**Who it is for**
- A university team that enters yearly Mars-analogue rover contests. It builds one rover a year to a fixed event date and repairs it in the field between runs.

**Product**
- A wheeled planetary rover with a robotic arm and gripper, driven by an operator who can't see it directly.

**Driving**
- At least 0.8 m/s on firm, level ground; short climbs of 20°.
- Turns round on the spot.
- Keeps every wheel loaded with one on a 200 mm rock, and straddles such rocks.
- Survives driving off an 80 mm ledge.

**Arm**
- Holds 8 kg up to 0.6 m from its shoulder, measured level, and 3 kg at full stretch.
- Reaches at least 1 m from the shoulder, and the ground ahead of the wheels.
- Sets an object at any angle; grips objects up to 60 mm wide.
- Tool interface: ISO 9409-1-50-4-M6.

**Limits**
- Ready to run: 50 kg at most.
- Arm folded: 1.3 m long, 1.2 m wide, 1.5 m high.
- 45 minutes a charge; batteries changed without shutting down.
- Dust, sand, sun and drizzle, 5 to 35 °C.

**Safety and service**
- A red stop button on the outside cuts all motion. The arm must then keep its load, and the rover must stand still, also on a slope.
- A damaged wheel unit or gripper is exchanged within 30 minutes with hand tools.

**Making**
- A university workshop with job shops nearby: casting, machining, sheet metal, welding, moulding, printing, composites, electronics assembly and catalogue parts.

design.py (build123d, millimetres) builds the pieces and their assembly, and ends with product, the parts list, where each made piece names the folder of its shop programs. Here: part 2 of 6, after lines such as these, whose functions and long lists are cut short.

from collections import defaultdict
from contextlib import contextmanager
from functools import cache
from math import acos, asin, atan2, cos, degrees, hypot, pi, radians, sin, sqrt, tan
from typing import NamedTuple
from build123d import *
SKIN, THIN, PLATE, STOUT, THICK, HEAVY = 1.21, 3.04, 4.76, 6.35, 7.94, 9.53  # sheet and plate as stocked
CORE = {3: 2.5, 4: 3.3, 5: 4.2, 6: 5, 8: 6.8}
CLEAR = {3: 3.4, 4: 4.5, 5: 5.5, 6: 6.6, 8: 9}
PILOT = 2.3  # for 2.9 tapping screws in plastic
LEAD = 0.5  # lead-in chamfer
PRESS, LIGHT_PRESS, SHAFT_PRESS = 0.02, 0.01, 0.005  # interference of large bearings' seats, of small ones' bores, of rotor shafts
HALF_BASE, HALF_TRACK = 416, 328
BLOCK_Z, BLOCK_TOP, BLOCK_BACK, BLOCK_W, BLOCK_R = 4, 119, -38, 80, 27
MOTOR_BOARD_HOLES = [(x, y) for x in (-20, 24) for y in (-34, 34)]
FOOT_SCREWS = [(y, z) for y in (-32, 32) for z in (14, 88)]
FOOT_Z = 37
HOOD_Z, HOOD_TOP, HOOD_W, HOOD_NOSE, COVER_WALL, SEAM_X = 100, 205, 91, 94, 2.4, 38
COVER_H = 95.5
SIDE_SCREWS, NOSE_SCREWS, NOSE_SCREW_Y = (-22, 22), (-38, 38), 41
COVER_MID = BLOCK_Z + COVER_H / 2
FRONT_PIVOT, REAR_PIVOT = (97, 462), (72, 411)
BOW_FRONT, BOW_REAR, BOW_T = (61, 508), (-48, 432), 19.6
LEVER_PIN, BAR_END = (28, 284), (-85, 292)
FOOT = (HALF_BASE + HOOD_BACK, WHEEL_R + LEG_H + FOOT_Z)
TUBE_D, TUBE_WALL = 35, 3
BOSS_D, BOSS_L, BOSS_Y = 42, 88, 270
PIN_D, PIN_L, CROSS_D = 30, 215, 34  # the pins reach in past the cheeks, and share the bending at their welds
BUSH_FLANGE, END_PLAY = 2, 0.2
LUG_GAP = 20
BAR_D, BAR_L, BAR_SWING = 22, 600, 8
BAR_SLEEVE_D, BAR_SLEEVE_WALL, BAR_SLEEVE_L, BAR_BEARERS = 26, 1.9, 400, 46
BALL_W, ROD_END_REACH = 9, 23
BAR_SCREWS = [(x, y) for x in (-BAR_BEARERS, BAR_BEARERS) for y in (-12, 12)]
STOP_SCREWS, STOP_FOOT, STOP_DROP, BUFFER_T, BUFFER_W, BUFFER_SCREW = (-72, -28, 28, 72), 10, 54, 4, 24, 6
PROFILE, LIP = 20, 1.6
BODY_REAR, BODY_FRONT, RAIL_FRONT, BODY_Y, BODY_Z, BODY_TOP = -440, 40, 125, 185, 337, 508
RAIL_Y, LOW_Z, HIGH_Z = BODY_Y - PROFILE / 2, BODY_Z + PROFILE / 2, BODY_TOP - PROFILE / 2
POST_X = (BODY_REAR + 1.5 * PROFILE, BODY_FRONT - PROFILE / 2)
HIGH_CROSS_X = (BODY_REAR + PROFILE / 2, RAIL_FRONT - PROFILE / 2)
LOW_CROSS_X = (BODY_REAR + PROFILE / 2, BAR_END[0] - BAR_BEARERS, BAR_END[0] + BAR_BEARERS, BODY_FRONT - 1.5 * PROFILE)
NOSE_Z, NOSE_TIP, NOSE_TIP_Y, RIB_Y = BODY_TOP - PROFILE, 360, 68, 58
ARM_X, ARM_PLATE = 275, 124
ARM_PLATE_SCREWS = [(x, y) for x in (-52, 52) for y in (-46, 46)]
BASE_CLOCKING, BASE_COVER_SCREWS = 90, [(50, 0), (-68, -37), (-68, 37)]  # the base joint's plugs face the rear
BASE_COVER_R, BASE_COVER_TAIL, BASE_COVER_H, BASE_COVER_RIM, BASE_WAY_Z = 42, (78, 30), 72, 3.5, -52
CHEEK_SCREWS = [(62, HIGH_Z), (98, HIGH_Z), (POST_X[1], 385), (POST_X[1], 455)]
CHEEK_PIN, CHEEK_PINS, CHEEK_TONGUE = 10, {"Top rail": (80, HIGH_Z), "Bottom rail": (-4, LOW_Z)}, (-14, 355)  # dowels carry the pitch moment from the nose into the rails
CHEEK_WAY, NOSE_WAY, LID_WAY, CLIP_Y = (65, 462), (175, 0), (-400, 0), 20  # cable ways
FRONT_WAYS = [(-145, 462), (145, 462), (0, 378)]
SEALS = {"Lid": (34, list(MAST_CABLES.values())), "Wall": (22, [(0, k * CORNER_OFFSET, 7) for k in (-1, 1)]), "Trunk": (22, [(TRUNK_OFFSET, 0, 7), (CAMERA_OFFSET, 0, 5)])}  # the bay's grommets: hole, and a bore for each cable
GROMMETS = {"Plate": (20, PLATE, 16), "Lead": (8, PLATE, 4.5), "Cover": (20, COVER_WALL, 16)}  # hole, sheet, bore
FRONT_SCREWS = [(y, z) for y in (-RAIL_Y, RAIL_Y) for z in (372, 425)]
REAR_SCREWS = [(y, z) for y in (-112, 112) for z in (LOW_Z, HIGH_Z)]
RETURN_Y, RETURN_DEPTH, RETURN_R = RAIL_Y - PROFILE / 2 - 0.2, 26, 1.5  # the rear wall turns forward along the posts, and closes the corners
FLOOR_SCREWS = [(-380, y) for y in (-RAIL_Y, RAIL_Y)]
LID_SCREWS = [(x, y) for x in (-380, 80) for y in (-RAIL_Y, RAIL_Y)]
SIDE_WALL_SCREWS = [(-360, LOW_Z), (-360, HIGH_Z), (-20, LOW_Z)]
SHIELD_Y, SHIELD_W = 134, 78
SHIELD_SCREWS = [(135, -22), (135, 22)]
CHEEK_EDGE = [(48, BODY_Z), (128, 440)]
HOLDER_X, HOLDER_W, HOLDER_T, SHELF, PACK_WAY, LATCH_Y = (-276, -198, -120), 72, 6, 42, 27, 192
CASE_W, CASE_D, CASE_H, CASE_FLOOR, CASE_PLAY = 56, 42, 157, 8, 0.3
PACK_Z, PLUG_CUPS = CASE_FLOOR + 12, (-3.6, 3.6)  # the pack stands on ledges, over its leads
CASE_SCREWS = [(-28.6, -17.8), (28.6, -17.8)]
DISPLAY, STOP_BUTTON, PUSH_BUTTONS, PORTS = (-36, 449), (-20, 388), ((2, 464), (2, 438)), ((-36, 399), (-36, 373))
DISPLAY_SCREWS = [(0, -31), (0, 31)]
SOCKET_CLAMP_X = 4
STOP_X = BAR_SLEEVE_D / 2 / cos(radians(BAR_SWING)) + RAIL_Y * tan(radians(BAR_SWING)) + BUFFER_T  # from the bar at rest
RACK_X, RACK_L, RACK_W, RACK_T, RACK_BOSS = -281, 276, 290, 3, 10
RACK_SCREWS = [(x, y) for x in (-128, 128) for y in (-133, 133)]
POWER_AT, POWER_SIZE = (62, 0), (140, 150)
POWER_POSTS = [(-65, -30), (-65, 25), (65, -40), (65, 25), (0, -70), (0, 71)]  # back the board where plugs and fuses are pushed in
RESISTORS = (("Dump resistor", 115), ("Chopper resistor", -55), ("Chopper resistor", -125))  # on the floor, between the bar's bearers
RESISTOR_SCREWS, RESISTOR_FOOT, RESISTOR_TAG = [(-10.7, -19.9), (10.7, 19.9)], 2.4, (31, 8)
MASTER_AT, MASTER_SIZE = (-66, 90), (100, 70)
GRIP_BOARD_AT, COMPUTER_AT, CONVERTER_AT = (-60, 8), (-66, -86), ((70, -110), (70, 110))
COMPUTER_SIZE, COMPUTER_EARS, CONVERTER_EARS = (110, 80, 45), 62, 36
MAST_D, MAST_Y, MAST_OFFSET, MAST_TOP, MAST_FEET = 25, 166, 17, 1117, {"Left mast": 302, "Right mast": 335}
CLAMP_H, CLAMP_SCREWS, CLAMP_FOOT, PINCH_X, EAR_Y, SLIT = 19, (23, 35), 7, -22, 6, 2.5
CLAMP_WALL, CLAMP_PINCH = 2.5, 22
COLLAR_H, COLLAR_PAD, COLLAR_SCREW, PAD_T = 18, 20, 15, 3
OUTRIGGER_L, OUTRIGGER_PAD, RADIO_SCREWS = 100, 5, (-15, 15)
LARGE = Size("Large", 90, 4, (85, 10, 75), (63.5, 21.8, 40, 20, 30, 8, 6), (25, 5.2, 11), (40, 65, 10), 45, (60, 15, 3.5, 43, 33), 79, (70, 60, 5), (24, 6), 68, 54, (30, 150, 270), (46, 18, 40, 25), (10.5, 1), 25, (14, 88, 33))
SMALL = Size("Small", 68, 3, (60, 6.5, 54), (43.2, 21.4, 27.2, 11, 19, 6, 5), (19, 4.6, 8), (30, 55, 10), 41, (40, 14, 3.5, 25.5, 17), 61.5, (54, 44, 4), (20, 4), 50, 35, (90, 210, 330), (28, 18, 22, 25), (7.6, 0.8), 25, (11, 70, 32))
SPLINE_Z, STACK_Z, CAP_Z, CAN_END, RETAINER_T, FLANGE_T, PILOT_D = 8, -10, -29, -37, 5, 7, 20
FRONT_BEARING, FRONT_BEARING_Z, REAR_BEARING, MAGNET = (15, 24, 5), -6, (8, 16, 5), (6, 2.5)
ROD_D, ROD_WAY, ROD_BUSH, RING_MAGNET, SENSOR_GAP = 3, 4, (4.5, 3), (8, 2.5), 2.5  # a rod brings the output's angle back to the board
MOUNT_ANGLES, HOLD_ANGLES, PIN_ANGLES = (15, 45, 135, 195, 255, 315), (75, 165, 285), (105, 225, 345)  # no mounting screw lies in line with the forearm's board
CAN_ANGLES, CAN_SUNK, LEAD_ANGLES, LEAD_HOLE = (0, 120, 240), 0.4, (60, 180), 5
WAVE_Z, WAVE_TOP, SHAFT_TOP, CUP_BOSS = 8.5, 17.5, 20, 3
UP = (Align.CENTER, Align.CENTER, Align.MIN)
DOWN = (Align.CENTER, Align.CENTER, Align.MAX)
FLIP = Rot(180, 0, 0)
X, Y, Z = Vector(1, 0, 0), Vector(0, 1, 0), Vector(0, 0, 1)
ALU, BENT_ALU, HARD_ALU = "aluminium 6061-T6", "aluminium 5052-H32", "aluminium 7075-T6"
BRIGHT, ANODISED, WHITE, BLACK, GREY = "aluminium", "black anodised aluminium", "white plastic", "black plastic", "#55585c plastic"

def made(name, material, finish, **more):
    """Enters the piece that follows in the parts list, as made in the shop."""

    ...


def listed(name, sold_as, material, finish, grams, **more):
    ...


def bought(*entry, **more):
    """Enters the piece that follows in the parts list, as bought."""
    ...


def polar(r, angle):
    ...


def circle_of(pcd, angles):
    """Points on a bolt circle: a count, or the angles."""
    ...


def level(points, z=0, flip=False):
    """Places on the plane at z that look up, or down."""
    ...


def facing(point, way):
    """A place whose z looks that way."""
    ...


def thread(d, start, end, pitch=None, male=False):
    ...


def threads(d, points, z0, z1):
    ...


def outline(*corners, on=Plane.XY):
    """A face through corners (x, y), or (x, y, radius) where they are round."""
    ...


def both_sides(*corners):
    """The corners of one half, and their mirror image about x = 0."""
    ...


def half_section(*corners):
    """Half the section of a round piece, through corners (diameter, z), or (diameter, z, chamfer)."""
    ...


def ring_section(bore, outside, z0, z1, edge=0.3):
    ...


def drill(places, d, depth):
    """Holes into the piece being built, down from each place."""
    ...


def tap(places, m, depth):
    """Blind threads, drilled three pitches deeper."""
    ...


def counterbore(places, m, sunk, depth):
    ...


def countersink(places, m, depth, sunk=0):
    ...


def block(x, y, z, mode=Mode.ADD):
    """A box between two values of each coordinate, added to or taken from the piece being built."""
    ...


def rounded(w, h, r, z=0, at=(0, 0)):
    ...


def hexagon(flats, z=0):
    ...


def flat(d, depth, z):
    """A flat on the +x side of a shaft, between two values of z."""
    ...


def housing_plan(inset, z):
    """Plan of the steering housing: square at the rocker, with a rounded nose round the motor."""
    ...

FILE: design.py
@made("Nose cover", "ASA", WHITE)
def make_nose_cover():
    with BuildPart() as cover:
        extrude(housing_plan(0, BLOCK_Z), COVER_H)
        extrude(outline((0, -34.5), (HOOD_NOSE - COVER_WALL, -33.6, 24.6), (HOOD_NOSE - COVER_WALL, 33.6, 24.6), (0, 34.5)), HOOD_Z, mode=Mode.SUBTRACT)
        block((-60, SEAM_X), (-60, 60), (0, HOOD_Z), Mode.SUBTRACT)
        extrude(outline((48, BLOCK_Z), (HOOD_NOSE + 2, BLOCK_Z), (HOOD_NOSE + 2, 58), on=Plane.XZ), HOOD_W, both=True, mode=Mode.SUBTRACT)
        pockets = [facing((SEAM_X + 33, side * NOSE_SCREW_Y, COVER_MID + z), (1, 0, 0)) for side in (-1, 1) for z in NOSE_SCREWS]
        drill(pockets, 6.2, 30)
        for side in (-1, 1):
            for z in NOSE_SCREWS:
                block((SEAM_X + 3, HOOD_NOSE), (side * NOSE_SCREW_Y, side * HOOD_W), (COVER_MID + z - 3.1, COVER_MID + z + 3.1), Mode.SUBTRACT)
        drill(pockets, 3.2, 33)
    return cover.part


def bare_board(face, holes):
    with BuildPart() as board:
        extrude(face, 1.6)
        drill(level(holes, 1.6), 3.2, 1.6)
    return board.part


@made("Motor board", "FR4", "green")
def make_motor_board():
    return bare_board(rounded(78, 78, 4, at=(6, 0)), MOTOR_BOARD_HOLES)


# ================================================================ rockers; pivots are given in the rover's x and z
def slope(pivot, end):
    return degrees(atan2(FOOT[1] - pivot[1], end * FOOT[0] - pivot[0]))


def reach(pivot, end):
    return hypot(FOOT[1] - pivot[1], end * FOOT[0] - pivot[0])


def rocker_tube(pivot, end):
    """Along x from the pivot: a saddle for the boss, and a mitre for the foot plate."""
    with BuildPart() as tube:
        with BuildSketch(Plane.YZ):
            Circle(TUBE_D / 2)
            Circle(TUBE_D / 2 - TUBE_WALL, mode=Mode.SUBTRACT)
        extrude(amount=reach(pivot, end) + 20)
        split(bisect_by=Plane((reach(pivot, end), 0, 0), z_dir=(*polar(-end, -slope(pivot, end)), 0)))
        Cylinder(BOSS_D / 2, BOSS_D, mode=Mode.SUBTRACT)
    return tube.part


@made("Front tube", ALU, BRIGHT)
def make_front_tube():
    return rocker_tube(FRONT_PIVOT, 1)


@made("Rear tube", ALU, BRIGHT)
def make_rear_tube():
    return rocker_tube(REAR_PIVOT, -1)


@made("Pivot boss", ALU, BRIGHT)
def make_pivot_boss():
    with BuildPart() as boss:
        revolve(ring_section(CROSS_D, BOSS_D, 0, BOSS_L, LEAD), Axis.Z)
    return boss.part


@made("Foot plate", ALU, BRIGHT)
def make_foot_plate():
    with BuildPart() as plate:
        extrude(outline(*both_sides((44, BLOCK_Z, 4), (44, 24, 4), (31, 40, 12), (31, 62, 12), (44, 78, 4), (44, 98, 4))), STOUT)
        extrude(outline((0, 62, 3), (22, 91, 3), (-22, 91, 3)), STOUT, mode=Mode.SUBTRACT)
        drill(level(FOOT_SCREWS, STOUT), CLEAR[5], STOUT)
        drill(level([(0, FOOT_Z)], STOUT), 16, STOUT)  # vents the tube
    return plate.part


@made("Front lug", ALU, BRIGHT)
def make_front_lug():
    length = hypot(BOW_FRONT[0] - FRONT_PIVOT[0], BOW_FRONT[1] - FRONT_PIVOT[1])
    with BuildPart() as lug:
        with BuildSketch():
            add(outline((8, -17), (length + 12, -11, 10), (length + 12, 11, 10), (8, 17)))
            Circle(BOSS_D / 2, mode=Mode.SUBTRACT)
        extrude(amount=PLATE)
        drill(level([(length, 0)], PLATE), 8.1, PLATE)
    return lug.part


def on_rear_tube(point):
    """A point of the rear arm, measured back along its tube and square to it, downward."""
    along, dx, dz = radians(slope(REAR_PIVOT, -1)), point[0] - REAR_PIVOT[0], point[1] - REAR_PIVOT[1]
    return dx * cos(along) + dz * sin(along), dz * cos(along) - dx * sin(along)


SEAT = sqrt((TUBE_D / 2) ** 2 - (LUG_GAP / 2) ** 2)  # where lugs and levers stand on the tube


@made("Rear lug", ALU, BRIGHT)
def make_rear_lug():
    x, y = on_rear_tube(BOW_REAR)
    with BuildPart() as lug:
        extrude(outline((x - 42, -SEAT), (x - 18, y + 4, 5), (x - 11, y - 11, 6), (x + 12, y - 11, 8), (x + 42, -SEAT)), PLATE)
        drill(level([(x, y)], PLATE), 8.1, PLATE)
        drill(level([(x - 12, y + 15), (x + 10, y + 15)], PLATE), 7, PLATE)
    return lug.part


@made("Lever", ALU, BRIGHT)
def make_lever():
    x, y = on_rear_tube(LEVER_PIN)
    with BuildPart() as lever:
        extrude(outline((26, SEAT), (106, SEAT), (92, 32, 12), (90, 82, 30), (x + 9, y + 11, 9), (x - 11, y + 11, 9), (44, 82, 40)), PLATE)
        extrude(outline((42, 33, 3), (74, 33, 3), (67, 96, 3)), PLATE, mode=Mode.SUBTRACT)
        drill(level([(x, y)], PLATE), 6.1, PLATE)
    return lever.part


@made("Bow spring", "acetal (POM)", WHITE)
def make_bow_spring():
    length, eye = hypot(BOW_FRONT[0] - BOW_REAR[0], BOW_FRONT[1] - BOW_REAR[1]), 12
    with BuildPart() as bow:
        with BuildSketch():
            with BuildLine():
                start, end = polar(eye, 143), polar(eye, -37)
                ThreePointArc(start, (length / 2, 44), (length - start[0], start[1]))
                ThreePointArc((length - start[0], start[1]), (length + polar(eye, -53)[0], polar(eye, -53)[1]), (length - end[0], end[1]))
                ThreePointArc((length - end[0], end[1]), (length / 2, 17), end)
                ThreePointArc(end, polar(eye, 233), start)
            make_face()
        extrude(amount=BOW_T)
        drill(level([(0, 0), (length, 0)], BOW_T), 8.1, BOW_T)
    return bow.part


SHOULDER_L = 30


@bought("Shoulder screw", "shoulder screw 8 x 30, M6, ISO 7379, 12.9", "alloy steel 12.9", "bright steel", 19, threads=[thread(6, (0, 0, 0), (0, 0, -11), male=True)])
def make_shoulder_screw():
    with BuildPart() as screw:
        revolve(half_section((0, -11), (6, -11, 0.6), (6, 0), (8, 0), (8, SHOULDER_L), (13, SHOULDER_L), (13, 35.5, LEAD), (0, 35.5)), Axis.Z)
        extrude(hexagon(4, 35.5), -3.3, mode=Mode.SUBTRACT)
    return screw.part


@made("Link plate", ALU, BRIGHT)
def make_link_plate():
    length = hypot(FRONT_PIVOT[0] - REAR_PIVOT[0], FRONT_PIVOT[1] - REAR_PIVOT[1])
    with BuildPart() as plate:
        with BuildSketch(), Locations((length / 2, 0)):
            SlotCenterToCenter(length, 35)
        extrude(amount=PLATE)
        drill(level([(0, 0), (length, 0)], PLATE), CLEAR[8], PLATE)
    return plate.part


@made("Cross tube", ALU, BRIGHT)
def make_cross_tube():
    with BuildPart() as tube:
        Cylinder(CROSS_D / 2, 2 * (BOSS_Y - BUSH_FLANGE - END_PLAY))
        Hole(PIN_D / 2)
    return tube.part


@made("Pivot pin", HARD_ALU, BRIGHT)
def make_pivot_pin():
    glued = PIN_D - 0.25  # in the cross tube's raw bore
    with BuildPart() as pin:
        revolve(half_section((25, -PIN_L), (glued, -PIN_L, LEAD), (glued, -BOSS_L - 6), (PIN_D - 0.06, -BOSS_L - 5), (PIN_D - 0.06, 0, 1), (0, 0), (0, -18), (25, -18)), Axis.Z)
        drill(level([(0, 0)]), 8, 18)
    return pin.part


# ================================================================ differential
ROD_END = "rod end M6, male, right-hand, bore 6, 6 kN"


@bought("Rod end", ROD_END, "zinc steel", "zinc steel", 13.6, threads=[thread(6, (0, 0, -36), (0, 0, -14), male=True)])
def make_rod_end():
    with BuildPart() as eye:
        Cylinder(10, 6.75, rotation=(90, 0, 0))
        Cylinder(3, 36, align=DOWN)
        Sphere(6.38, mode=Mode.SUBTRACT)
    return eye.part


@bought("Rod end ball", ROD_END, "bearing steel", "chrome", 5.4)
def make_rod_end_ball():
    with BuildPart() as ball:
        Sphere(6.35)
        Box(13, BALL_W, 13, mode=Mode.INTERSECT)
        Cylinder(3, BALL_W, rotation=(90, 0, 0), mode=Mode.SUBTRACT)
    return ball.part


LINK_L = hypot(LEVER_PIN[0] - BAR_END[0], LEVER_PIN[1] - BAR_END[1])


@made("Link rod", ALU, BRIGHT)
def make_link_rod():
    half = LINK_L / 2 - ROD_END_REACH
    with BuildPart() as rod:
        revolve(half_section((0, -half), (12, -half, LEAD), (12, half, LEAD), (0, half)), Axis.Z)
        tap([Pos(0, 0, half), FLIP * Pos(0, 0, half)], 6, 16)
    return rod.part


@made("Bar end", ALU, BRIGHT)
def make_bar_end():
    tip = HALF_TRACK - BALL_W / 2 - BAR_L / 2
    with BuildPart() as plug:
        revolve(half_section((0, -30), (BAR_D - 4.1, -30, 1), (BAR_D - 4.1, 0), (BAR_D + 2, 0, LEAD), (BAR_D + 2, 12), (9.5, tip - 3), (9.5, tip), (0, tip)), Axis.Z)
        tap(level([(0, 0)], tip), 6, 19)
    return plug.part


BAR_FLANGE = BODY_Z - SKIN - BAR_END[1]  # the floor's underside, above the bar's axis
BAR_SEAT, BAR_TOP, BAR_FOOT = 17, 48, 8


@made("Bar sleeve", HARD_ALU, ANODISED)
def make_bar_sleeve():
    """Bonded over the carbon tube: takes half its bending, the hub's edge and the stops."""
    with BuildPart() as sleeve:
        Cylinder(BAR_SLEEVE_D / 2, BAR_SLEEVE_L)
        Hole(BAR_SLEEVE_D / 2 - BAR_SLEEVE_WALL)
    return sleeve.part


@made("Bar hub", HARD_ALU, BRIGHT)
def make_bar_hub():
    with BuildPart() as hub:
        revolve(half_section((0, -17), (38, -17, 1), (38, BAR_SEAT - 1, LEAD), (14.95, BAR_SEAT - 1), (14.95, BAR_TOP + 1.2, LEAD), (0, BAR_TOP + 1.2)), Axis.Z)
        drill([facing((0, 19, 0), (0, 1, 0))], BAR_SLEEVE_D + 0.2, 38)
        tap(level([(0, 0)], BAR_TOP + 1.2), 6, 13)
    return hub.part


@made("Bar housing", ALU, BRIGHT)
def make_bar_housing():
    with BuildPart() as housing:
        extrude(rounded(2 * BAR_BEARERS + 12, 36, 5, BAR_FLANGE), -BAR_FOOT)
        revolve(half_section((0, BAR_SEAT), (28, BAR_SEAT), (28, BAR_FLANGE), (23, BAR_FLANGE), (23, BAR_TOP), (0, BAR_TOP)), Axis.Z)
        drill(level([(0, 0)], BAR_TOP), 17, BAR_TOP - BAR_SEAT)
        drill(level(BAR_SCREWS, BAR_FLANGE), CLEAR[4], BAR_FOOT)
    return housing.part


@made("Stop fork", ALU, ANODISED)
def make_stop_fork():
    """Straddles the bar under a bottom rail, and stops it both ways; y is up."""
    end = STOP_SCREWS[-1] + 7
    with BuildPart() as fork:
        extrude(outline(*both_sides((end, 0), (end, -STOP_FOOT), (end - 13, -STOP_FOOT), (STOP_X + 12, -STOP_DROP, 4), (STOP_X, -STOP_DROP), (STOP_X, -STOP_FOOT, 3))), HEAVY)
        drill([facing((x, 0, HEAVY / 2), (0, 1, 0)) for x in STOP_SCREWS], CLEAR[4], STOP_FOOT)
        drill(level([(side * (STOP_X + BUFFER_SCREW), -BAR_FLANGE) for side in (-1, 1)], HEAVY), 3.2, HEAVY)
    return fork.part


@made("Stop buffer", "PA12", BLACK)
def make_stop_buffer():
    """Grips a prong, which lies toward +x; its saddle meets the swung bar along its whole length."""
    half, r = BUFFER_W / 2, BAR_SLEEVE_D / 2 + 0.1
    with BuildPart() as buffer:
        block((-BUFFER_T - 3, BUFFER_SCREW + 4), (-half, half), (-9, 9))
        block((0, BUFFER_W), (-HEAVY / 2 - 0.1, HEAVY / 2 + 0.1), (-9, 9), Mode.SUBTRACT)
        with Locations(Pos(-BUFFER_T, 0) * Rot(0, 0, -BAR_SWING) * Pos(-r, 0)):
            Cylinder(r, 2 * BUFFER_W, rotation=(90, 0, 0), mode=Mode.SUBTRACT)
        drill([facing((BUFFER_SCREW, half, 0), Y)], PILOT, BUFFER_W)
        drill([facing((BUFFER_SCREW, half, 0), Y)], 3.2, half)
    return buffer.part


# ================================================================ frame
PROFILE_ALU, WHITE_PAINT = "aluminium 6063-T6", "white paint"
PROFILE_SLOT = both_sides((2.8, 4), (5.5, 6.7), (5.5, PROFILE / 2 - LIP), (3.1, PROFILE / 2 - LIP), (3.1, PROFILE / 2 + 1))  # profile 20, slot 6
CROSS_L, POST_L = 2 * RAIL_Y - PROFILE, HIGH_Z - LOW_Z - PROFILE
SCREW_SEAT, END_THREAD = 6.1, 14


def profile(x0, x1):
    with BuildPart() as bar:
        with BuildSketch(Plane.YZ.offset(x0)):
            Rectangle(PROFILE, PROFILE)
            Circle(CORE[5] / 2, mode=Mode.SUBTRACT)
            with PolarLocations(0, 4):
                add(outline(*PROFILE_SLOT), mode=Mode.SUBTRACT)
        extrude(amount=x1 - x0)
    return bar.part


def rail(front, crossings, up, pin):
    with BuildPart() as bar:
        add(profile(BODY_REAR, front))
        counterbore([facing((x, 0, up * PROFILE / 2), (0, 0, up)) for x in POST_X], 5, SCREW_SEAT, PROFILE)
        counterbore([facing((x, side * PROFILE / 2, 0), (0, side, 0)) for x in crossings for side in (-1, 1)], 5, SCREW_SEAT, PROFILE)
        drill([facing((pin[0], PROFILE / 2, 0), Y)], CHEEK_PIN, PROFILE)
    return bar.part


def strut(length):
    with BuildPart() as bar:
        add(profile(-length / 2, length / 2))
        drill([facing((end * length / 2, 0, 0), (end, 0, 0)) for end in (-1, 1)], 5, END_THREAD)
    return bar.part


@made("Top rail", PROFILE_ALU, ANODISED)
def make_top_rail():
    return rail(RAIL_FRONT, HIGH_CROSS_X, 1, CHEEK_PINS["Top rail"])


@made("Bottom rail", PROFILE_ALU, ANODISED)
def make_bottom_rail():
    return rail(BODY_FRONT, LOW_CROSS_X, -1, CHEEK_PINS["Bottom rail"])


@made("Cross member", PROFILE_ALU, ANODISED)
def make_cross_member():
    return strut(CROSS_L)


@made("Post", PROFILE_ALU, ANODISED)
def make_post():
    return strut(POST_L)

# ================================================================ panels, drawn in the rover's coordinates
SOCKET_SCREWS = [(SOCKET_CLAMP_X - x, HIGH_Z) for x in CLAMP_SCREWS]
HOLDER_SCREWS = [(x, z) for x in HOLDER_X for z in (LOW_Z, HIGH_Z)]
FLOOR_Z = BODY_Z - SKIN


def side_wall(openings):
    with BuildPart() as wall:
        block((BODY_REAR, POST_X[1] - PROFILE / 2 - 0.5), (BODY_Z, BODY_TOP), (0, SKIN))
        block((CHEEK_TONGUE[0] - 0.5, BODY_FRONT), (BODY_Z, CHEEK_TONGUE[1] + 0.5), (0, SKIN), Mode.SUBTRACT)
        drill(level(SIDE_WALL_SCREWS + SOCKET_SCREWS + HOLDER_SCREWS, SKIN), CLEAR[4], SKIN)
        drill(level([(x, BODY_Z + PACK_WAY) for x in HOLDER_X], SKIN), 20, SKIN)  # the holder keeps the leads off the edge
        extrude(rounded(36, 52, 2, at=DISPLAY), SKIN, mode=Mode.SUBTRACT)
        drill(level([(DISPLAY[0] + x, DISPLAY[1] + z) for x, z in DISPLAY_SCREWS], SKIN), CLEAR[3], SKIN)
        for at, d in openings:
            drill(level([at], SKIN), d, SKIN)
    return wall.part


@made("Left wall", BENT_ALU, WHITE_PAINT)
def make_left_wall():
    return side_wall([(STOP_BUTTON, 22.3), *[(at, 16.3) for at in PUSH_BUTTONS]])


@made("Right wall", BENT_ALU, WHITE_PAINT)
def make_right_wall():
    return side_wall([(at, 16.3) for at in PORTS])


@made("Floor", BENT_ALU, WHITE_PAINT)
def make_floor():
    with BuildPart() as floor:
        block((BODY_REAR, BODY_FRONT), (-BODY_Y, BODY_Y), (0, SKIN))
        drill(level(FLOOR_SCREWS + [(BAR_END[0] + x, y) for x in STOP_SCREWS for y in (-RAIL_Y, RAIL_Y)] + [(BAR_END[0] + x, y) for x, y in BAR_SCREWS] + [(RACK_X + x, y) for x, y in RACK_SCREWS], SKIN), CLEAR[4], SKIN)
        drill(level([(BAR_END[0], 0)], SKIN), 23.6, SKIN)
        drill(level([(BAR_END[0] + x, at + y) for _, at in RESISTORS for x, y in RESISTOR_SCREWS], SKIN), CLEAR[3], SKIN)
        drill(level([(RACK_X + COMPUTER_AT[0] + x, COMPUTER_AT[1]) for x, _ in ears(COMPUTER_EARS)], SKIN), CLEAR[3], SKIN)
    return floor.part


@made("Lid", BENT_ALU, WHITE_PAINT)
def make_lid():
    with BuildPart() as lid:
        extrude(outline(*[(x, y, 3) for x, y in ((BODY_REAR, -BODY_Y), (RAIL_FRONT, -BODY_Y), (RAIL_FRONT, BODY_Y), (BODY_REAR, BODY_Y))]), SKIN)
        drill(level(LID_SCREWS, SKIN), CLEAR[4], SKIN)
        drill(level([LID_WAY], SKIN), SEALS["Lid"][0], SKIN)
    return lid.part


@made("Front wall", BENT_ALU, WHITE_PAINT)
def make_front_wall():
    with BuildPart() as wall:
        block((-BODY_Y + 0.5, BODY_Y - 0.5), (BODY_Z, NOSE_Z - 0.5), (0, SKIN))
        block((0.3 - CROSS_L / 2, CROSS_L / 2 - 0.3), (BODY_Z, BODY_TOP - 0.3), (0, SKIN))  # closes the bay up to the lid
        drill(level(FRONT_SCREWS, SKIN), CLEAR[4], SKIN)
        drill(level(FRONT_WAYS, SKIN), SEALS["Wall"][0], SKIN)
    return wall.part


RETURN_Z = (LOW_Z + PROFILE / 2 + 0.3, HIGH_Z - PROFILE / 2 - 0.3)


def rear_sheet(edge):
    """The rear wall's flat, so far to each side."""
    notch, (low, high) = MAST_Y - CLAMP_SCREWS[1] - 7, RETURN_Z
    with BuildPart() as sheet:
        extrude(outline(*both_sides((notch, BODY_Z), (notch, low), (edge, low), (edge, high), (notch, high), (notch, BODY_TOP))), SKIN)
        drill(level(REAR_SCREWS, SKIN), CLEAR[4], SKIN)
    return sheet.part


@made("Rear wall", BENT_ALU, WHITE_PAINT)
def make_rear_wall():
    start, inner, (low, high) = RETURN_Y - SKIN - RETURN_R - 2, RETURN_Y - SKIN, RETURN_Z
    corners = ((start, 0), (inner, 0, RETURN_R), (inner, -RETURN_DEPTH), (RETURN_Y, -RETURN_DEPTH), (RETURN_Y, SKIN, RETURN_R + SKIN), (start, SKIN))
    with BuildPart() as wall:
        add(rear_sheet(start))
        for side in (-1, 1):
            extrude(outline(*[(side * x, *rest) for x, *rest in corners], on=Plane.XZ.offset(-low)), high - low, dir=Y)
    return wall.part


@made("Plate frame", "PETG", "#1e2028 plastic")
def make_plate_frame():
    with BuildPart() as frame:
        extrude(rounded(200, 168, 12), 6)
        chamfer(frame.edges().group_by(Axis.Z)[-1], 1.5)
        extrude(rounded(176.6, 132.6, 6.3, 2, (0, 6)), 4, mode=Mode.SUBTRACT)
    return frame.part


@made("Name plate", "acrylic", WHITE)
def make_name_plate():
    with BuildPart() as plate:
        extrude(rounded(176, 132, 6, 0, (0, 6)), 3)
    return plate.part


for place, (hole, sheet, bore) in GROMMETS.items():
    listed(f"{place} grommet", f"rubber grommet {bore} mm, for a {hole} mm hole in {sheet:.1f} mm sheet", "rubber", "black rubber", round(hole / 10))
for place, (hole, bores) in SEALS.items():
    listed(f"{place} grommet", f"split sealing grommet for {len(bores)} cables up to {max(d for *_, d in bores)} mm, for a {hole} mm hole in {SKIN:.1f} mm sheet", "rubber EPDM", "black rubber", round(hole / 8))


@bought("Cable clip", "rubber-lined P-clip 24 x 12, for M4", "mild steel", "zinc steel", 12)
def make_cable_clip():
    """Round the mast cables under the lid; its foot lies toward -x."""
    foot = HIGH_CROSS_X[0] + PROFILE / 2 - LID_WAY[0]
    with BuildPart() as clip:
        Cylinder(14, 12)
        block((foot, 0), (11, 12.5), (-6, 6))
        block((foot, foot + SKIN), (11, CLIP_Y + 6), (-6, 6))
        Hole(12)
        drill([facing((foot + SKIN, CLIP_Y, 0), (1, 0, 0))], CLEAR[4], SKIN)
    return clip.part


# ================================================================ nose
NOSE_ROOT, NOSE_UNDER = BODY_FRONT + 2, NOSE_Z - PLATE


@made("Nose plate", ALU, BRIGHT)
def make_nose_plate():
    half = [(NOSE_ROOT, BODY_Y), (RAIL_FRONT + 20, BODY_Y, 10), (NOSE_TIP, NOSE_TIP_Y, 10)]
    with BuildPart() as plate:
        extrude(outline(*half, *[(x, -y, *r) for x, y, *r in reversed(half)]), PLATE)
        drill(level([(ARM_X, 0)], PLATE), 86, PLATE)
        drill(level([NOSE_WAY], PLATE), GROMMETS["Plate"][0], PLATE)
        drill(level([(ARM_X + x, y) for x, y in BASE_COVER_SCREWS], PLATE), 3, PLATE)
        for y in (-118, 0, 118):  # windows under the lid
            extrude(rounded(44, 90, 10, at=(78, y)), PLATE, mode=Mode.SUBTRACT)
        drill(level([(ARM_X + x, y) for x, y in ARM_PLATE_SCREWS], PLATE), CLEAR[5], PLATE)
        drill(level([(x, side * SHIELD_Y + y) for x, y in SHIELD_SCREWS for side in (-1, 1)], PLATE), CLEAR[4], PLATE)
    return plate.part


@made("Nose rib", ALU, BRIGHT)
def make_nose_rib():
    with BuildPart() as rib:
        extrude(outline((NOSE_ROOT, NOSE_UNDER), (NOSE_ROOT, 372), (84, 372, 20), (NOSE_TIP - 6, NOSE_UNDER - 18, 5), (NOSE_TIP - 6, NOSE_UNDER)), THIN)
        drill(level([FRONT_PIVOT, REAR_PIVOT], THIN), CROSS_D + 0.3, THIN)
        extrude(outline((128, 468, 8), (128, 402, 8), (300, 468, 4)), THIN, mode=Mode.SUBTRACT)
    return rib.part


@made("Cheek", ALU, WHITE_PAINT)
def make_cheek():
    rear, (foot, knee), (tongue, top) = POST_X[1] - PROFILE / 2, CHEEK_EDGE, CHEEK_TONGUE
    with BuildPart() as cheek:
        extrude(outline((tongue, BODY_Z), foot, (*knee, 10), (knee[0], BODY_TOP), (rear, BODY_TOP), (rear, top, 1.5), (tongue, top)), PLATE)
        drill(level([FRONT_PIVOT, REAR_PIVOT], PLATE), CROSS_D + 0.3, PLATE)
        drill(level([CHEEK_WAY], PLATE), GROMMETS["Plate"][0], PLATE)
        drill(level(CHEEK_SCREWS, PLATE), CLEAR[4], PLATE)
        drill(level(CHEEK_PINS.values(), PLATE), CHEEK_PIN, PLATE)
    return cheek.part


@made("Shield", "ASA", WHITE)
def make_shield():
    foot, knee = CHEEK_EDGE
    with BuildPart() as shield:
        extrude(outline((foot[0] + 3, BODY_Z + 4), (foot[0] + 3, BODY_Z), (foot[0] + 14, BODY_Z), (knee[0] + 14, knee[1] - 4), (knee[0] + 14, NOSE_UNDER), (knee[0], NOSE_UNDER), knee, on=Plane.XZ), SHIELD_W / 2, both=True)
        extrude(outline((foot[0] - 2, BODY_Z), (foot[0] + 11, BODY_Z), (knee[0] + 11.6, knee[1] - 3.2), (knee[0] + 11.6, NOSE_UNDER - 16), (knee[0] - 2, NOSE_UNDER - 16), (knee[0] - 2, knee[1]), on=Plane.XZ), SHIELD_W / 2 - COVER_WALL, both=True, mode=Mode.SUBTRACT)
        drill(level(SHIELD_SCREWS, NOSE_UNDER), 3.1, 13)
    return shield.part


def joint_seat(s, face, thickness):
    """Bore, screw holes and dowel holes for a joint, in the plate being built."""
    drill([face], s.can, thickness)
    drill([face * at for at in level(circle_of(s.spline[2], MOUNT_ANGLES))], CLEAR[s.screw], thickness)
    drill([face * at for at in level(circle_of(s.spline[2], PIN_ANGLES))], s.screw, thickness)


@made("Arm plate", ALU, BRIGHT)
def make_arm_plate():
    with BuildPart() as plate:
        extrude(rounded(ARM_PLATE, ARM_PLATE, 8), THICK)
        joint_seat(LARGE, Pos(0, 0, THICK) * Rot(0, 0, BASE_CLOCKING), THICK)
        drill(level(ARM_PLATE_SCREWS, THICK), CLEAR[5], THICK)
    return plate.part


def base_cover_plan(grow, z):
    tail, half = BASE_COVER_TAIL
    with BuildSketch(Plane.XY.offset(z)) as face:
        Circle(BASE_COVER_R + grow)
        RectangleRounded(tail + grow, 2 * (half + grow), 6 + grow, align=(Align.MAX, Align.CENTER))
    return face.sketch


BASE_WAY = facing((COVER_WALL - BASE_COVER_TAIL[0], 0, BASE_WAY_Z), -X)


@made("Base cover", "ASA", WHITE)
def make_base_cover():
    """Closes the base joint's motor, brake and board in, under the nose."""
    with BuildPart() as cover:
        extrude(base_cover_plan(0, 0), -BASE_COVER_H)
        chamfer(cover.edges().group_by(Axis.Z)[0], 2)
        extrude(base_cover_plan(4, 0), -BASE_COVER_RIM)
        with Locations(*BASE_COVER_SCREWS):
            Cylinder(6, BASE_COVER_RIM, align=DOWN)
        extrude(base_cover_plan(-COVER_WALL, 0), COVER_WALL - BASE_COVER_H, mode=Mode.SUBTRACT)
        drill(level(BASE_COVER_SCREWS), CLEAR[3], BASE_COVER_RIM)
        drill([BASE_WAY * Pos(0, 0, COVER_WALL)], GROMMETS["Cover"][0], COVER_WALL)
    return cover.part


# ================================================================ battery holders: z stands off the wall, y is up; cases: z is up
CASE_Z = HOLDER_T + CASE_PLAY + CASE_D / 2
PLUG = (15.6, 8.2)  # XT60
BARB = 1.3


def plug_section(less, z):
    w, h = PLUG[0] / 2 - less, PLUG[1] / 2 - less
    return outline((-w, -h), (w - 2.5, -h), (w, 2.5 - h), (w, h - 2.5), (w - 2.5, h), (-w, h), on=Plane.XY.offset(z))


def case_plan(z):
    w, d = CASE_W / 2, CASE_D / 2
    return outline(*both_sides((w + 4, -d), (w + 4, 6.4 - d), (w, 6.4 - d), (w, d, 4)), on=Plane.XY.offset(z))


@made("Pack holder", "PETG", "#e4e5e2 plastic")
def make_pack_holder():
    w, guide, height = HOLDER_W / 2, CASE_W / 2 + CASE_PLAY, BODY_TOP - BODY_Z
    with BuildPart() as holder:
        block((-w, w), (0, height + 6), (0, HOLDER_T))
        for side in (-1, 1):
            extrude(outline(*[(side * x, z) for x, z in ((guide + 4, 6), (w, 6), (w, 16), (guide, 16), (guide, 13), (guide + 4, 13))], on=Plane.XZ.offset(-SHELF)), height + 6 - SHELF, dir=(0, 1, 0))
            extrude(outline((0, HOLDER_T), (SHELF, HOLDER_T), (SHELF, 46), (SHELF - 8, 46), on=Plane.YZ.offset(side * (w - 2))), 2, both=True)
        block((-w, w), (SHELF - 8, SHELF), (0, 46))
        extrude(outline(*both_sides((17, height + 6), (10, LATCH_Y + 6, 3)), on=Plane.XY.offset(HOLDER_T - 1.6)), 1.6)  # latch
        block((-w, w), (height, height + 6), (0, HOLDER_T - 1.6), Mode.SUBTRACT)  # lengthens it
        block((-5, 5), (height + 8, LATCH_Y - 4), (0, HOLDER_T), Mode.SUBTRACT)  # window in the latch
        for x in (-14, 14):  # two grooves leave a rib up the middle
            block((x - 4, x + 4), (SHELF + 8, height - 20), (HOLDER_T - 2, HOLDER_T), Mode.SUBTRACT)
        ramp = LATCH_Y - 1  # a firm pull lifts the pack past it
        extrude(outline((ramp - 0.9, HOLDER_T), (ramp, HOLDER_T + BARB), (LATCH_Y, HOLDER_T + BARB), (LATCH_Y + 4, HOLDER_T), on=Plane.YZ), 7, both=True)
        extrude(Plane((0, SHELF, CASE_Z), (1, 0, 0), (0, 1, 0)) * plug_section(-0.15, 0), -8, mode=Mode.SUBTRACT)
        screws = level([(0, LOW_Z - BODY_Z), (0, HIGH_Z - BODY_Z)], HOLDER_T)
        drill(screws, CLEAR[4], HOLDER_T)
        drill(screws, 8.4, 2.8)
        drill(level([(0, PACK_WAY)], HOLDER_T), 10, HOLDER_T)
    return holder.part


@made("Pack case", "PETG", GREY)
def make_pack_case():
    with BuildPart() as case:
        extrude(case_plan(0), CASE_H)
        extrude(rounded(CASE_W - 5.4, CASE_D - 5.4, 1.5, CASE_FLOOR), CASE_H, mode=Mode.SUBTRACT)
        for side in (-1, 1):
            block((side * (CASE_W / 2 - 7), side * (CASE_W / 2 - 2)), (2 - CASE_D / 2, CASE_D / 2 - 2), (CASE_FLOOR, PACK_Z))
        extrude(Rot(0, 0, 180) * plug_section(-0.15, 0), CASE_FLOOR, mode=Mode.SUBTRACT)
        block((-22, 22), (CASE_D / 2 - 0.8, CASE_D), (10, CASE_H - 10), Mode.SUBTRACT)
        block((-8, 8), (-CASE_D, BARB + 0.2 - CASE_D / 2), (LATCH_Y - SHELF - 1.8, LATCH_Y - SHELF + 4.5), Mode.SUBTRACT)  # takes the latch
        drill(level(CASE_SCREWS, CASE_H), PILOT, 9)
    return case.part


@made("Case lid", "PETG", GREY)
def make_case_lid():
    with BuildPart() as lid:
        extrude(case_plan(0), 3)
        extrude(outline(*both_sides((12, 3), (9, 9, 2)), on=Plane.XZ.offset(CASE_D / 2 - 3)), 2, both=True)  # grip
        drill(level(CASE_SCREWS, 3), 3.2, 3)
    return lid.part


@bought("Pack", "lithium polymer pack 6S, 22.2 V 4 Ah, with protection board and thermistor", "ABS", "#22407a plastic", 560)
def make_pack():
    with BuildPart() as pack:
        extrude(rounded(CASE_W - 6, CASE_D - 6, 3), CASE_H - PACK_Z - 0.3)
    return pack.part


@bought("Pack plug", "plug XT60 female, 30 A", "pa6", "#e8a01c plastic", 3.5)
def make_pack_plug():
    with BuildPart() as plug:
        extrude(plug_section(0, 0), CASE_FLOOR - 1)
        extrude(plug_section(1.05, 0), -6.5)
        with Locations(*[(x, 0, CASE_FLOOR - 1) for x in PLUG_CUPS]):  # solder cups
            Cylinder(2.2, 5, align=UP)
    return plug.part


@bought("Pack socket", "socket XT60 male, 30 A", "pa6", "#e8a01c plastic", 3.5)
def make_pack_socket():
    with BuildPart() as socket:
        extrude(plug_section(0, 0), -12)
        extrude(plug_section(1, 0), -7, mode=Mode.SUBTRACT)
    return socket.part


# ================================================================ controls; z looks out of the wall
@bought("Display", "display module 2.4 inch, 5 V 0.3 W", "ABS", BLACK, 28, threads=threads(3, DISPLAY_SCREWS, 0, -6))
def make_display():
    with BuildPart() as display:
        extrude(rounded(44, 70, 3), -9)
        extrude(rounded(35, 51, 2), SKIN)
        drill(level(DISPLAY_SCREWS), 3, 6)
    return display.part


@bought("Stop button", "emergency stop button 22 mm, head 30, twist release, 3 NC, 24 V 6 A", "pa6", "#c4162a plastic", 45, threads=[thread(22, (0, 0, 0), (0, 0, -12), 1, True)])
def make_stop_button():
    with BuildPart() as button:
        revolve(half_section((0, -47), (20, -47), (20, -12), (22, -12), (22, 0), (29, 0), (29, 5, 1), (22, 5), (22, 20), (30, 24), (30, 35), (24, 39), (0, 39)), Axis.Z)
    return button.part


def panel_fitting(*head):
    with BuildPart() as fitting:
        revolve(half_section((0, -24), (14, -24), (14, -10), (16, -10), (16, 0), *head), Axis.Z)
    return fitting.part


PANEL_THREAD = [thread(16, (0, 0, 0), (0, 0, -10), 1, True)]
listed("On button", "push button 16 mm, green, 1 NO, 24 V 3 A", "pa6", "#1f7a4a plastic", 12, threads=PANEL_THREAD)
listed("Off button", "push button 16 mm, red, 1 NC, 24 V 3 A", "pa6", "#8e1420 plastic", 12, threads=PANEL_THREAD)
listed("Nut M16x1", "panel nut M16 x 1", "brass", "nickel", 3, threads=[thread(16, (0, 0, 0), (0, 0, 3), 1)])
listed("Nut M22x1", "panel nut M22 x 1", "pa6", BLACK, 2, threads=[thread(22, (0, 0, 0), (0, 0, 5), 1)])


@cache
def make_push_button():
    return panel_fitting((19, 0), (19, 2, LEAD), (13, 2), (13, 4, LEAD), (0, 4))


@bought("Panel socket", "panel socket GX16, 4 pins, 5 A", "zinc", "chrome", 14, threads=PANEL_THREAD)
def make_panel_socket():
    return panel_fitting((19, 0), (19, 1.5), (16, 1.5), (16, 7), (13, 7), (13, -2), (0, -2))


# ================================================================ electronics
def corners_of(size):
    return [(i * (size[0] / 2 - 5), j * (size[1] / 2 - 5)) for i in (-1, 1) for j in (-1, 1)]


def ears(reach):
    return [(-reach, 0), (reach, 0)]


RACK_UNITS = (("Power board", POWER_AT, corners_of(POWER_SIZE)), ("Master board", MASTER_AT, corners_of(MASTER_SIZE)), ("Motor board", GRIP_BOARD_AT, MOTOR_BOARD_HOLES),
              ("Converter 12 V", CONVERTER_AT[0], ears(CONVERTER_EARS)), ("Converter 5 V", CONVERTER_AT[1], ears(CONVERTER_EARS)))


@made("Rack", "PETG", BLACK)
def make_rack():
    bosses = [(at[0] + x, at[1] + y) for _, at, holes in RACK_UNITS for x, y in holes]
    with BuildPart() as rack:
        extrude(rounded(RACK_L, RACK_W, 8), RACK_BOSS)
        extrude(rounded(RACK_L - 4, RACK_W - 4, 6, RACK_T), RACK_BOSS, mode=Mode.SUBTRACT)
        for at, size in ((POWER_AT, (110, 120)), (MASTER_AT, (72, 52)), ((GRIP_BOARD_AT[0] + 2, GRIP_BOARD_AT[1]), (76, 48)), *[(at, (52, 40)) for at in CONVERTER_AT]):
            extrude(rounded(*size, 8, at=at), RACK_T, mode=Mode.SUBTRACT)
        for length, width in (COMPUTER_SIZE[:2], (2 * COMPUTER_EARS + 10, 20)):  # the computer stands on the floor
            extrude(rounded(length + 2, width + 2, 3, at=COMPUTER_AT), RACK_T, mode=Mode.SUBTRACT)
        with Locations(*bosses, *[(POWER_AT[0] + x, POWER_AT[1] + y) for x, y in POWER_POSTS]):
            Cylinder(3.5, RACK_BOSS, align=UP)
        with Locations(*RACK_SCREWS):
            Cylinder(5, RACK_BOSS, align=UP)
        drill(level(bosses, RACK_BOSS), PILOT, RACK_BOSS)
        drill(level(RACK_SCREWS, RACK_BOSS), 3.1, RACK_BOSS)
    return rack.part


@made("Power board", "FR4", "green")
def make_power_board():
    return bare_board(rounded(*POWER_SIZE, 4), corners_of(POWER_SIZE))


@made("Master board", "FR4", "green")
def make_master_board():
    return bare_board(rounded(*MASTER_SIZE, 4), corners_of(MASTER_SIZE))


def finned_case(size, reach):
    length, width, height = size
    with BuildPart() as case:
        extrude(rounded(length, width, 3), height)
        extrude(rounded(2 * reach + 10, 20, 3), 1.6)
        with Locations((0, 0, height)), GridLocations(0, 7, 1, int(width / 7) - 1):
            Box(length, 4, 6, align=DOWN, mode=Mode.SUBTRACT)
        drill(level(ears(reach), 1.6), 3.2, 1.6)
    return case.part


@bought("Computer", "embedded computer in a finned case with a cooling base, 12 V 25 W, serial port, four USB and two Ethernet ports", "aluminium", "#2b2b2d paint", 420)
def make_computer():
    return finned_case(COMPUTER_SIZE, COMPUTER_EARS)


listed("Converter 12 V", "DC converter 18-36 V to 12 V 10 A, potted", "aluminium", BRIGHT, 150)
listed("Converter 5 V", "DC converter 18-36 V to 5 V 10 A, potted", "aluminium", BRIGHT, 150)


@cache
def make_converter():
    return finned_case((60, 45, 24), CONVERTER_EARS)


listed("Dump resistor", "power resistor in an aluminium case, 0.47 ohm 50 W", "aluminium", "#c9a545 paint", 32)
listed("Chopper resistor", "power resistor in an aluminium case, 10 ohm 50 W", "aluminium", "#c9a545 paint", 32)


@cache
def make_resistor():
    y, z = RESISTOR_TAG
    with BuildPart() as case:
        block((-7.1, 7.1), (-25, 25), (0, 15))
        block((-14.3, 14.3), (-25, 25), (0, RESISTOR_FOOT))
        rod((0, -y, z), (0, y, z), 3)  # solder tags
        drill(level(RESISTOR_SCREWS, RESISTOR_FOOT), 3.2, RESISTOR_FOOT)
    return case.part


# ================================================================ masts; z is the mast, what a collar carries lies toward +x
for mast, foot in MAST_FEET.items():
    listed(mast, f"carbon fibre tube 25 x 22, {MAST_TOP - foot} long", "carbon fibre", "#1b1b1d plastic", round(0.172 * (MAST_TOP - foot)))


CLAMP_EAR = facing((EAR_Y, CLAMP_PINCH, 0), X)


@made("Mast clamp", ALU, BRIGHT)
def make_mast_clamp():
    """Its pinch ears point away from the foot, and so stay out of the rear tyre's way."""
    back, end, side, tip = -MAST_OFFSET, CLAMP_SCREWS[1] + 5, MAST_D / 2 + CLAMP_WALL, CLAMP_PINCH + 4.5
    with BuildPart() as clamp:
        extrude(outline((-10, back), (end, back), (end, back + CLAMP_FOOT), (16, back + CLAMP_FOOT, 3.3), (16, side, 6), (EAR_Y, side, 3.3), (EAR_Y, tip), (-EAR_Y, tip), (-EAR_Y, side, 3.3), (-side, side, 5), (-side, back + 5)), CLAMP_H / 2, both=True)
        Cylinder(MAST_D / 2, CLAMP_H, mode=Mode.SUBTRACT)
        block((-SLIT / 2, SLIT / 2), (0, tip), (-CLAMP_H, CLAMP_H), Mode.SUBTRACT)
        drill([facing((x, back + CLAMP_FOOT, 0), (0, 1, 0)) for x in CLAMP_SCREWS], CLEAR[4], CLAMP_FOOT)
        drill([CLAMP_EAR], CLEAR[4], EAR_Y)
        drill([CLAMP_EAR], 4, 2 * EAR_Y)
    return clamp.part


def split_ring():
    """The ring and pinch ears of a printed collar, added to the piece being built."""
    Cylinder(MAST_D / 2 + 3, COLLAR_H)
    block((PINCH_X - 5, 0), (-EAR_Y, EAR_Y), (-COLLAR_H / 2, COLLAR_H / 2))
    Cylinder(MAST_D / 2, COLLAR_H, mode=Mode.SUBTRACT)
    block((PINCH_X - 5, 0), (-SLIT / 2, SLIT / 2), (-COLLAR_H, COLLAR_H), Mode.SUBTRACT)
    drill([facing((PINCH_X, EAR_Y, 0), (0, 1, 0))], CLEAR[4], 2 * EAR_Y)


@made("Collar", "PETG", "#303032 plastic")
def make_collar():
    with BuildPart() as collar:
        top = 2 * COLLAR_SCREW
        extrude(outline((0, -COLLAR_H / 2), (COLLAR_PAD, -COLLAR_H / 2), (COLLAR_PAD, top), (COLLAR_PAD - PAD_T - 1, top), (11, COLLAR_SCREW), (11, COLLAR_H / 2), (0, COLLAR_H / 2), on=Plane.XZ), 10, both=True)
        block((0, COLLAR_PAD - PAD_T), (-6.5, 6.5), (COLLAR_H / 2, top), Mode.SUBTRACT)  # leaves a pad between two ribs
        drill([facing((COLLAR_PAD, 0, COLLAR_SCREW), (1, 0, 0))], CLEAR[4], PAD_T)
        split_ring()
    return collar.part


@made("Outrigger", "PETG", GREY)
def make_outrigger():
    with BuildPart() as arm:
        block((0, OUTRIGGER_L), (-7, 7), (-COLLAR_H / 2, COLLAR_H / 2))
        block((OUTRIGGER_L - OUTRIGGER_PAD, OUTRIGGER_L), (-7, 7), (-21, 21))
        with Locations((56, 0, 0)), GridLocations(24, 0, 3, 1):
            Box(17, 14, 9, mode=Mode.SUBTRACT)
        drill([facing((OUTRIGGER_L, 0, z), (1, 0, 0)) for z in RADIO_SCREWS], CLEAR[4], OUTRIGGER_PAD)
        split_ring()
    return arm.part


def rod(start, end, d):
    """A round rod, added to the piece being built."""
    way = Vector(end) - Vector(start)
    with Locations(facing(start, way)):
        Cylinder(d / 2, way.length, align=UP)


def foot_threads(*heights):
    return [thread(4, (0, 0, z), (7, 0, z)) for z in heights or (0,)]


def foot_holes(*heights):
    drill([facing((0, 0, z), (-1, 0, 0)) for z in heights or (0,)], 4, 7)


def casing(depth, width, z, r):
    extrude(rounded(depth, width, r, z[0], (depth / 2, 0)), z[1] - z[0])


@bought("Radio", "radio modem 433 MHz, 12 V 3 W, with whip aerial", "ABS", "#47474b plastic", 130, threads=foot_threads(*RADIO_SCREWS))
def make_radio():
    with BuildPart() as radio:
        casing(32, 28, (-66, 57), 5)
        chamfer(radio.edges().group_by(Axis.Z)[-1] + radio.edges().group_by(Axis.Z)[0], 4)
        for side in (-1, 1):  # a rib down each flank
            block((10, 22), (side * 13, side * 15.5), (-52, 30))
        rod((16, 0, -98), (16, 0, 80), 11)
        rod((16, 0, 80), (16, 0, 220), 4)
        foot_holes(*RADIO_SCREWS)
    return radio.part


@bought("Access point", "outdoor access point 2.4 GHz, 12 V 7 W, two aerials", "ABS", WHITE, 210, threads=foot_threads())
def make_access_point():
    with BuildPart() as point:
        casing(26, 36, (-85, 85), 10)
        fillet(point.edges().group_by(Axis.Z)[-1] + point.edges().group_by(Axis.Z)[0], 6)
        extrude(rounded(16, 22, 6, 85, (13, 0)), 42)
        for side in (-1, 1):
            rod((13, side * 5, 120), (13, side * 78, 206), 11)
        foot_holes()
    return point.part


def y_aerial(root, fork):
    rod(root, fork, 4.5)
    for side in (-1, 1):
        rod((fork[0], fork[1], fork[2] - 2), (fork[0] + side * 21, fork[1] + side * 9, fork[2] + 30), 5)


@bought("Video transmitter", "video transmitter 5.8 GHz, 12 V 6 W, with aerial", "aluminium", "#a9abab paint", 70, threads=foot_threads())
def make_video_transmitter():
    with BuildPart() as sender:
        casing(38, 14, (-65, 10), 3)
        y_aerial((14, 0, 9), (18, 0, 112))
        for x, z in ((6, -52), (6, -12), (30, -52), (30, -2)):  # screw heads
            rod((x, -8.5, z), (x, 8.5, z), 5)
        foot_holes()
    return sender.part


@bought("Cooled transmitter", "video transmitter 1.3 GHz with fan, 12 V 9 W, with aerial", "ABS", WHITE, 120, threads=foot_threads())
def make_cooled_transmitter():
    with BuildPart() as sender:
        casing(50, 44, (-38, 32), 4)
        for inner, outer in ((7, 10), (12, 15), (17, 20)):  # fan grille
            with BuildSketch(Plane((25, -22, -6), (1, 0, 0), (0, -1, 0))):
                Circle(outer)
                Circle(inner, mode=Mode.SUBTRACT)
            extrude(amount=-5, mode=Mode.SUBTRACT)
        block((24, 26), (-22, -16), (-27, 15))
        block((4, 46), (-22, -16), (-7, -5))
        block((48, 50), (-6, 8), (8, 26), Mode.SUBTRACT)  # vent
        y_aerial((34, 6, 31), (42, 16, 126))
        foot_holes()
    return sender.part


def lens(at, way, d):
    with Locations(facing(at, way)):
        Cylinder(d / 2, 6, align=UP)
    drill([facing(at, way) * Pos(0, 0, 6)], d - 4, 1.5)


@bought("Action camera", "action camera in its frame, with its own cell", "ABS", "#232325 plastic", 150, threads=foot_threads())
def make_action_camera():
    with BuildPart() as camera:
        casing(62, 28, (-22, 22), 5)
        fillet(camera.edges().group_by(Axis.Z)[-1] + camera.edges().group_by(Axis.Z)[0], 3)
        lens((46, -14, 6), (0, -1, 0), 23)
        block((6, 30), (-15, -13.2), (-12, 14), Mode.SUBTRACT)  # front screen
        block((6, 56), (13.2, 15), (-17, 17), Mode.SUBTRACT)  # rear screen
        block((18, 34), (-7, 7), (-42, -20))  # mounting fingers
        extrude(outline((31, -36), (22, -30), (-4, -58), (-4, -74), on=Plane.XZ), 5, both=True)  # their arm, and its thumb screw
        rod((26, 9, -35), (26, -26, -35), 6)
        rod((26, -20, -35), (26, -30, -35), 14)
        foot_holes()
    return camera.part


@bought("Mast camera", "zoom camera on a tilting foot, 12 V 3 W", "ABS", "#232325 plastic", 160, threads=foot_threads())
def make_mast_camera():
    with BuildPart() as camera:
        extrude(rounded(30, 42, 5, 28, (15, 0)), 82)
        extrude(outline((0, -9), (9, -9), (24, 28), (0, 28), on=Plane.XZ), 7, both=True)
        lens((15, -21, 88), (0, -1, 0), 22)
        rod((14, -14, 18), (14, 14, 18), 12)  # the foot's knob
        foot_holes()
    return camera.part


@bought("Small camera", "board camera 24 mm in its case, 5 V 1 W", "ABS", WHITE, 14, threads=foot_threads())
def make_small_camera():
    with BuildPart() as camera:
        casing(26, 26, (-13, 13), 3)
        lens((26, 0, 0), (1, 0, 0), 15)
        foot_holes()
    return camera.part


STRAP_LOOP, ARM_LOOP = 4.2, 6.5  # radius round the cables

@cache
def make_strap(d, bundle=STRAP_LOOP):
    """Round a tube, and the cable that lies on its +x side."""
    with BuildPart() as strap:
        for extra, mode in ((1.2, Mode.ADD), (0, Mode.SUBTRACT)):
            tube, loop, apart = d / 2 + extra, bundle + extra, d / 2 + bundle
            angle = degrees(acos((tube - loop) / apart))
            (x0, y0), (x1, y1) = polar(tube, angle), polar(loop, angle)
            with BuildSketch():
                with BuildLine():
                    ThreePointArc((x0, y0), (-tube, 0), (x0, -y0))
                    Line((x0, -y0), (apart + x1, -y1))
                    ThreePointArc((apart + x1, -y1), (apart + loop, 0), (apart + x1, y1))
                    Line((apart + x1, y1), (x0, y0))
                make_face()
            extrude(amount=6, both=True, mode=mode)
    return strap.part


for strap, length in (("Rocker strap", 150), ("Arm strap", 130), ("Mast strap", 110)):
    listed(strap, f"hook-and-loop cable strap 12 x {length}", "fabric", BLACK, 1, flexible=True)


# ================================================================ strain wave joints, in two sizes
def frameless(s):
    return f"frameless brushless motor {s.stator[0]} x {s.stator[1]}, 24 V, {'0.8 N m at 5 A' if s is LARGE else '0.28 N m at 1.5 A'}, with Hall sensors and thermistor"


def shaft_end(s):
    return CAN_END - s.brake[1] / 2 - 1


def lead_ways(s):
    """Where the phases, and the sensors' leads, leave the end winding through the cap."""
    return circle_of(s.stator[0] - 7, LEAD_ANGLES)


def wave_seat(s):
    return WAVE_Z - s.wave[1]


listed("Lead bush", "rubber cable bush 4 x 5.2 x 8", "rubber", "black rubber", 0.1)
listed("Rod bush", "polymer bush 3 x 4.5 x 3", "acetal (POM)", BLACK, 0.1)
listed("Ring magnet", "diametric ring magnet 8 x 3 x 2.5, for an angle sensor", "steel", "nickel", 0.8)
for brake, rating, grams in (("Brake", "1 N m, 46 x 18, 24 V 7 W", (150, 13)), ("Small brake", "0.3 N m, 28 x 18, 24 V 6 W", (58, 5))):
    for part, share in zip((brake, brake + " disc"), grams):
        listed(part, f"fail-safe spring-applied brake {rating}, releases from 16 V", "steel", "blackened steel", share)
for s, ratio, reducer, motor, roller in ((LARGE, "25, 160 to 1, 87 N m, peak 229", (210, 84, 126), (180, 68), (110, 50)), (SMALL, "17, 120 to 1, 24 N m, peak 54", (75, 30, 45), (88, 32), (85, 38))):
    for part, grams in zip(("circular spline", "flexspline", "wave generator"), reducer):
        listed(f"{s.name} {part}", f"strain wave reducer with D bore, cup type, size {ratio}, three dowel holes", "alloy steel 42CrMo4", "steel", grams)
    listed(f"{s.name} stator", frameless(s), "electrical steel", "copper", motor[0])
    listed(f"{s.name} rotor", frameless(s), "steel", "nickel", motor[1])
    for ring, grams in zip(("outer", "inner"), roller):
        listed(f"{s.name} roller bearing {ring}", "crossed roller bearing {} x {} x {}".format(*s.bearing), "bearing steel", "steel", grams)
    listed(f"{s.name} seal", "shaft seal {} x {} x 4, NBR".format(*s.seal), "rubber NBR", "black rubber", 3)
    listed(f"{s.name} shaft clip", f"shaft circlip DIN 471 {s.wave[2]} x {s.clip[1]}", "spring steel", "blackened spring steel", 0.3, flexible=True)
    listed(f"{s.name} sensor rod", f"ground stainless shaft {ROD_D} x {s.rod_ends[1] - s.rod_ends[0]:g}, ends chamfered", "stainless steel", "steel", 7)


def motor_housing(s):
    cavity, seat = s.stator[0] + 0.06, FRONT_BEARING[1] - LIGHT_PRESS
    with BuildPart() as housing:
        revolve(half_section((cavity, CAN_END, LEAD), (s.can - 0.06, CAN_END, LEAD), (s.can - 0.06, 0), (s.od, 0, LEAD), (s.od, SPLINE_Z - 2), (s.spline[0] - 0.05, SPLINE_Z - 2), (s.spline[0] - 0.05, SPLINE_Z, LEAD), (s.cup[0] - 2, SPLINE_Z), (s.cup[0] - 2, 2),
                             (21, 2), (21, FRONT_BEARING_Z + FRONT_BEARING[2]), (seat, FRONT_BEARING_Z + FRONT_BEARING[2]), (seat, FRONT_BEARING_Z, LEAD), (s.stator[0] - 2, FRONT_BEARING_Z), (s.stator[0] - 2, STACK_Z), (cavity, STACK_Z)), Axis.Z)
        drill(level(circle_of(s.spline[2], MOUNT_ANGLES), SPLINE_Z), CLEAR[s.screw], SPLINE_Z)
        counterbore(level(circle_of(s.spline[2], HOLD_ANGLES), 0, True), s.screw, s.screw + 0.2, SPLINE_Z)
        drill(level(circle_of(s.spline[2], PIN_ANGLES), SPLINE_Z), s.screw, SPLINE_Z)
        countersink(can_screws(s), 3, 3, CAN_SUNK)  # the heads lie wholly inside the can's pilot
    return housing.part


def can_screws(s, d=None):
    return [facing((*polar((d or s.can) / 2, a), CAP_Z - 3.5), (*polar(1, a), 0)) for a in CAN_ANGLES]


def motor_cap(s):
    seat = CAP_Z - REAR_BEARING[2] - 0.2  # the bearings are never pinched
    with BuildPart() as cap:
        revolve(half_section((13.5, CAN_END), (s.stator[0], CAN_END, LEAD), (s.stator[0], CAP_Z, LEAD), (REAR_BEARING[1] - LIGHT_PRESS, CAP_Z, LEAD), (REAR_BEARING[1] - LIGHT_PRESS, seat), (13.5, seat)), Axis.Z)
        tap(can_screws(s, s.stator[0]), 3, 7)
        drill(level(circle_of(s.board_pcd, s.board_angles) + circle_of(s.brake[2], s.brake_angles), CAP_Z), 3, CAP_Z - CAN_END)
        drill(level(lead_ways(s), CAP_Z), LEAD_HOLE, CAP_Z - CAN_END)
    return cap.part


def rotor_shaft(s):
    bore, wave, stack_end, end = s.stator[4] - 0.04, s.wave[2] - 0.02, STACK_Z - s.stator[1], shaft_end(s)
    front, rear, tail = FRONT_BEARING[0] + SHAFT_PRESS, REAR_BEARING[0] + SHAFT_PRESS, REAR_BEARING[0] - 0.04
    groove, clip = s.clip
    with BuildPart() as shaft:
        revolve(half_section((0, end), (tail, end, LEAD), (tail, CAP_Z - 5.5), (rear, CAP_Z - 5), (rear, CAP_Z), (10, CAP_Z), (10, stack_end), (bore, stack_end, LEAD), (bore, STACK_Z), (bore + 2, STACK_Z), (bore + 2, STACK_Z + 1.5), (17.5, STACK_Z + 1.5), (17.5, FRONT_BEARING_Z),
                             (front, FRONT_BEARING_Z), (front, wave_seat(s), LEAD), (wave, wave_seat(s)), (wave, WAVE_TOP), (groove, WAVE_TOP), (groove, WAVE_TOP + clip + 0.1), (wave, WAVE_TOP + clip + 0.1), (wave, SHAFT_TOP, 0.3), (0, SHAFT_TOP)), Axis.Z)
        flat(s.wave[2], 1, (WAVE_Z, SHAFT_TOP))
        flat(REAR_BEARING[0], 1, (end, CAN_END))
        drill(level([(0, 0)], SHAFT_TOP), ROD_WAY, SHAFT_TOP - end)
        drill(level([(0, 0)], end, True), *ROD_BUSH)
    return shaft.part
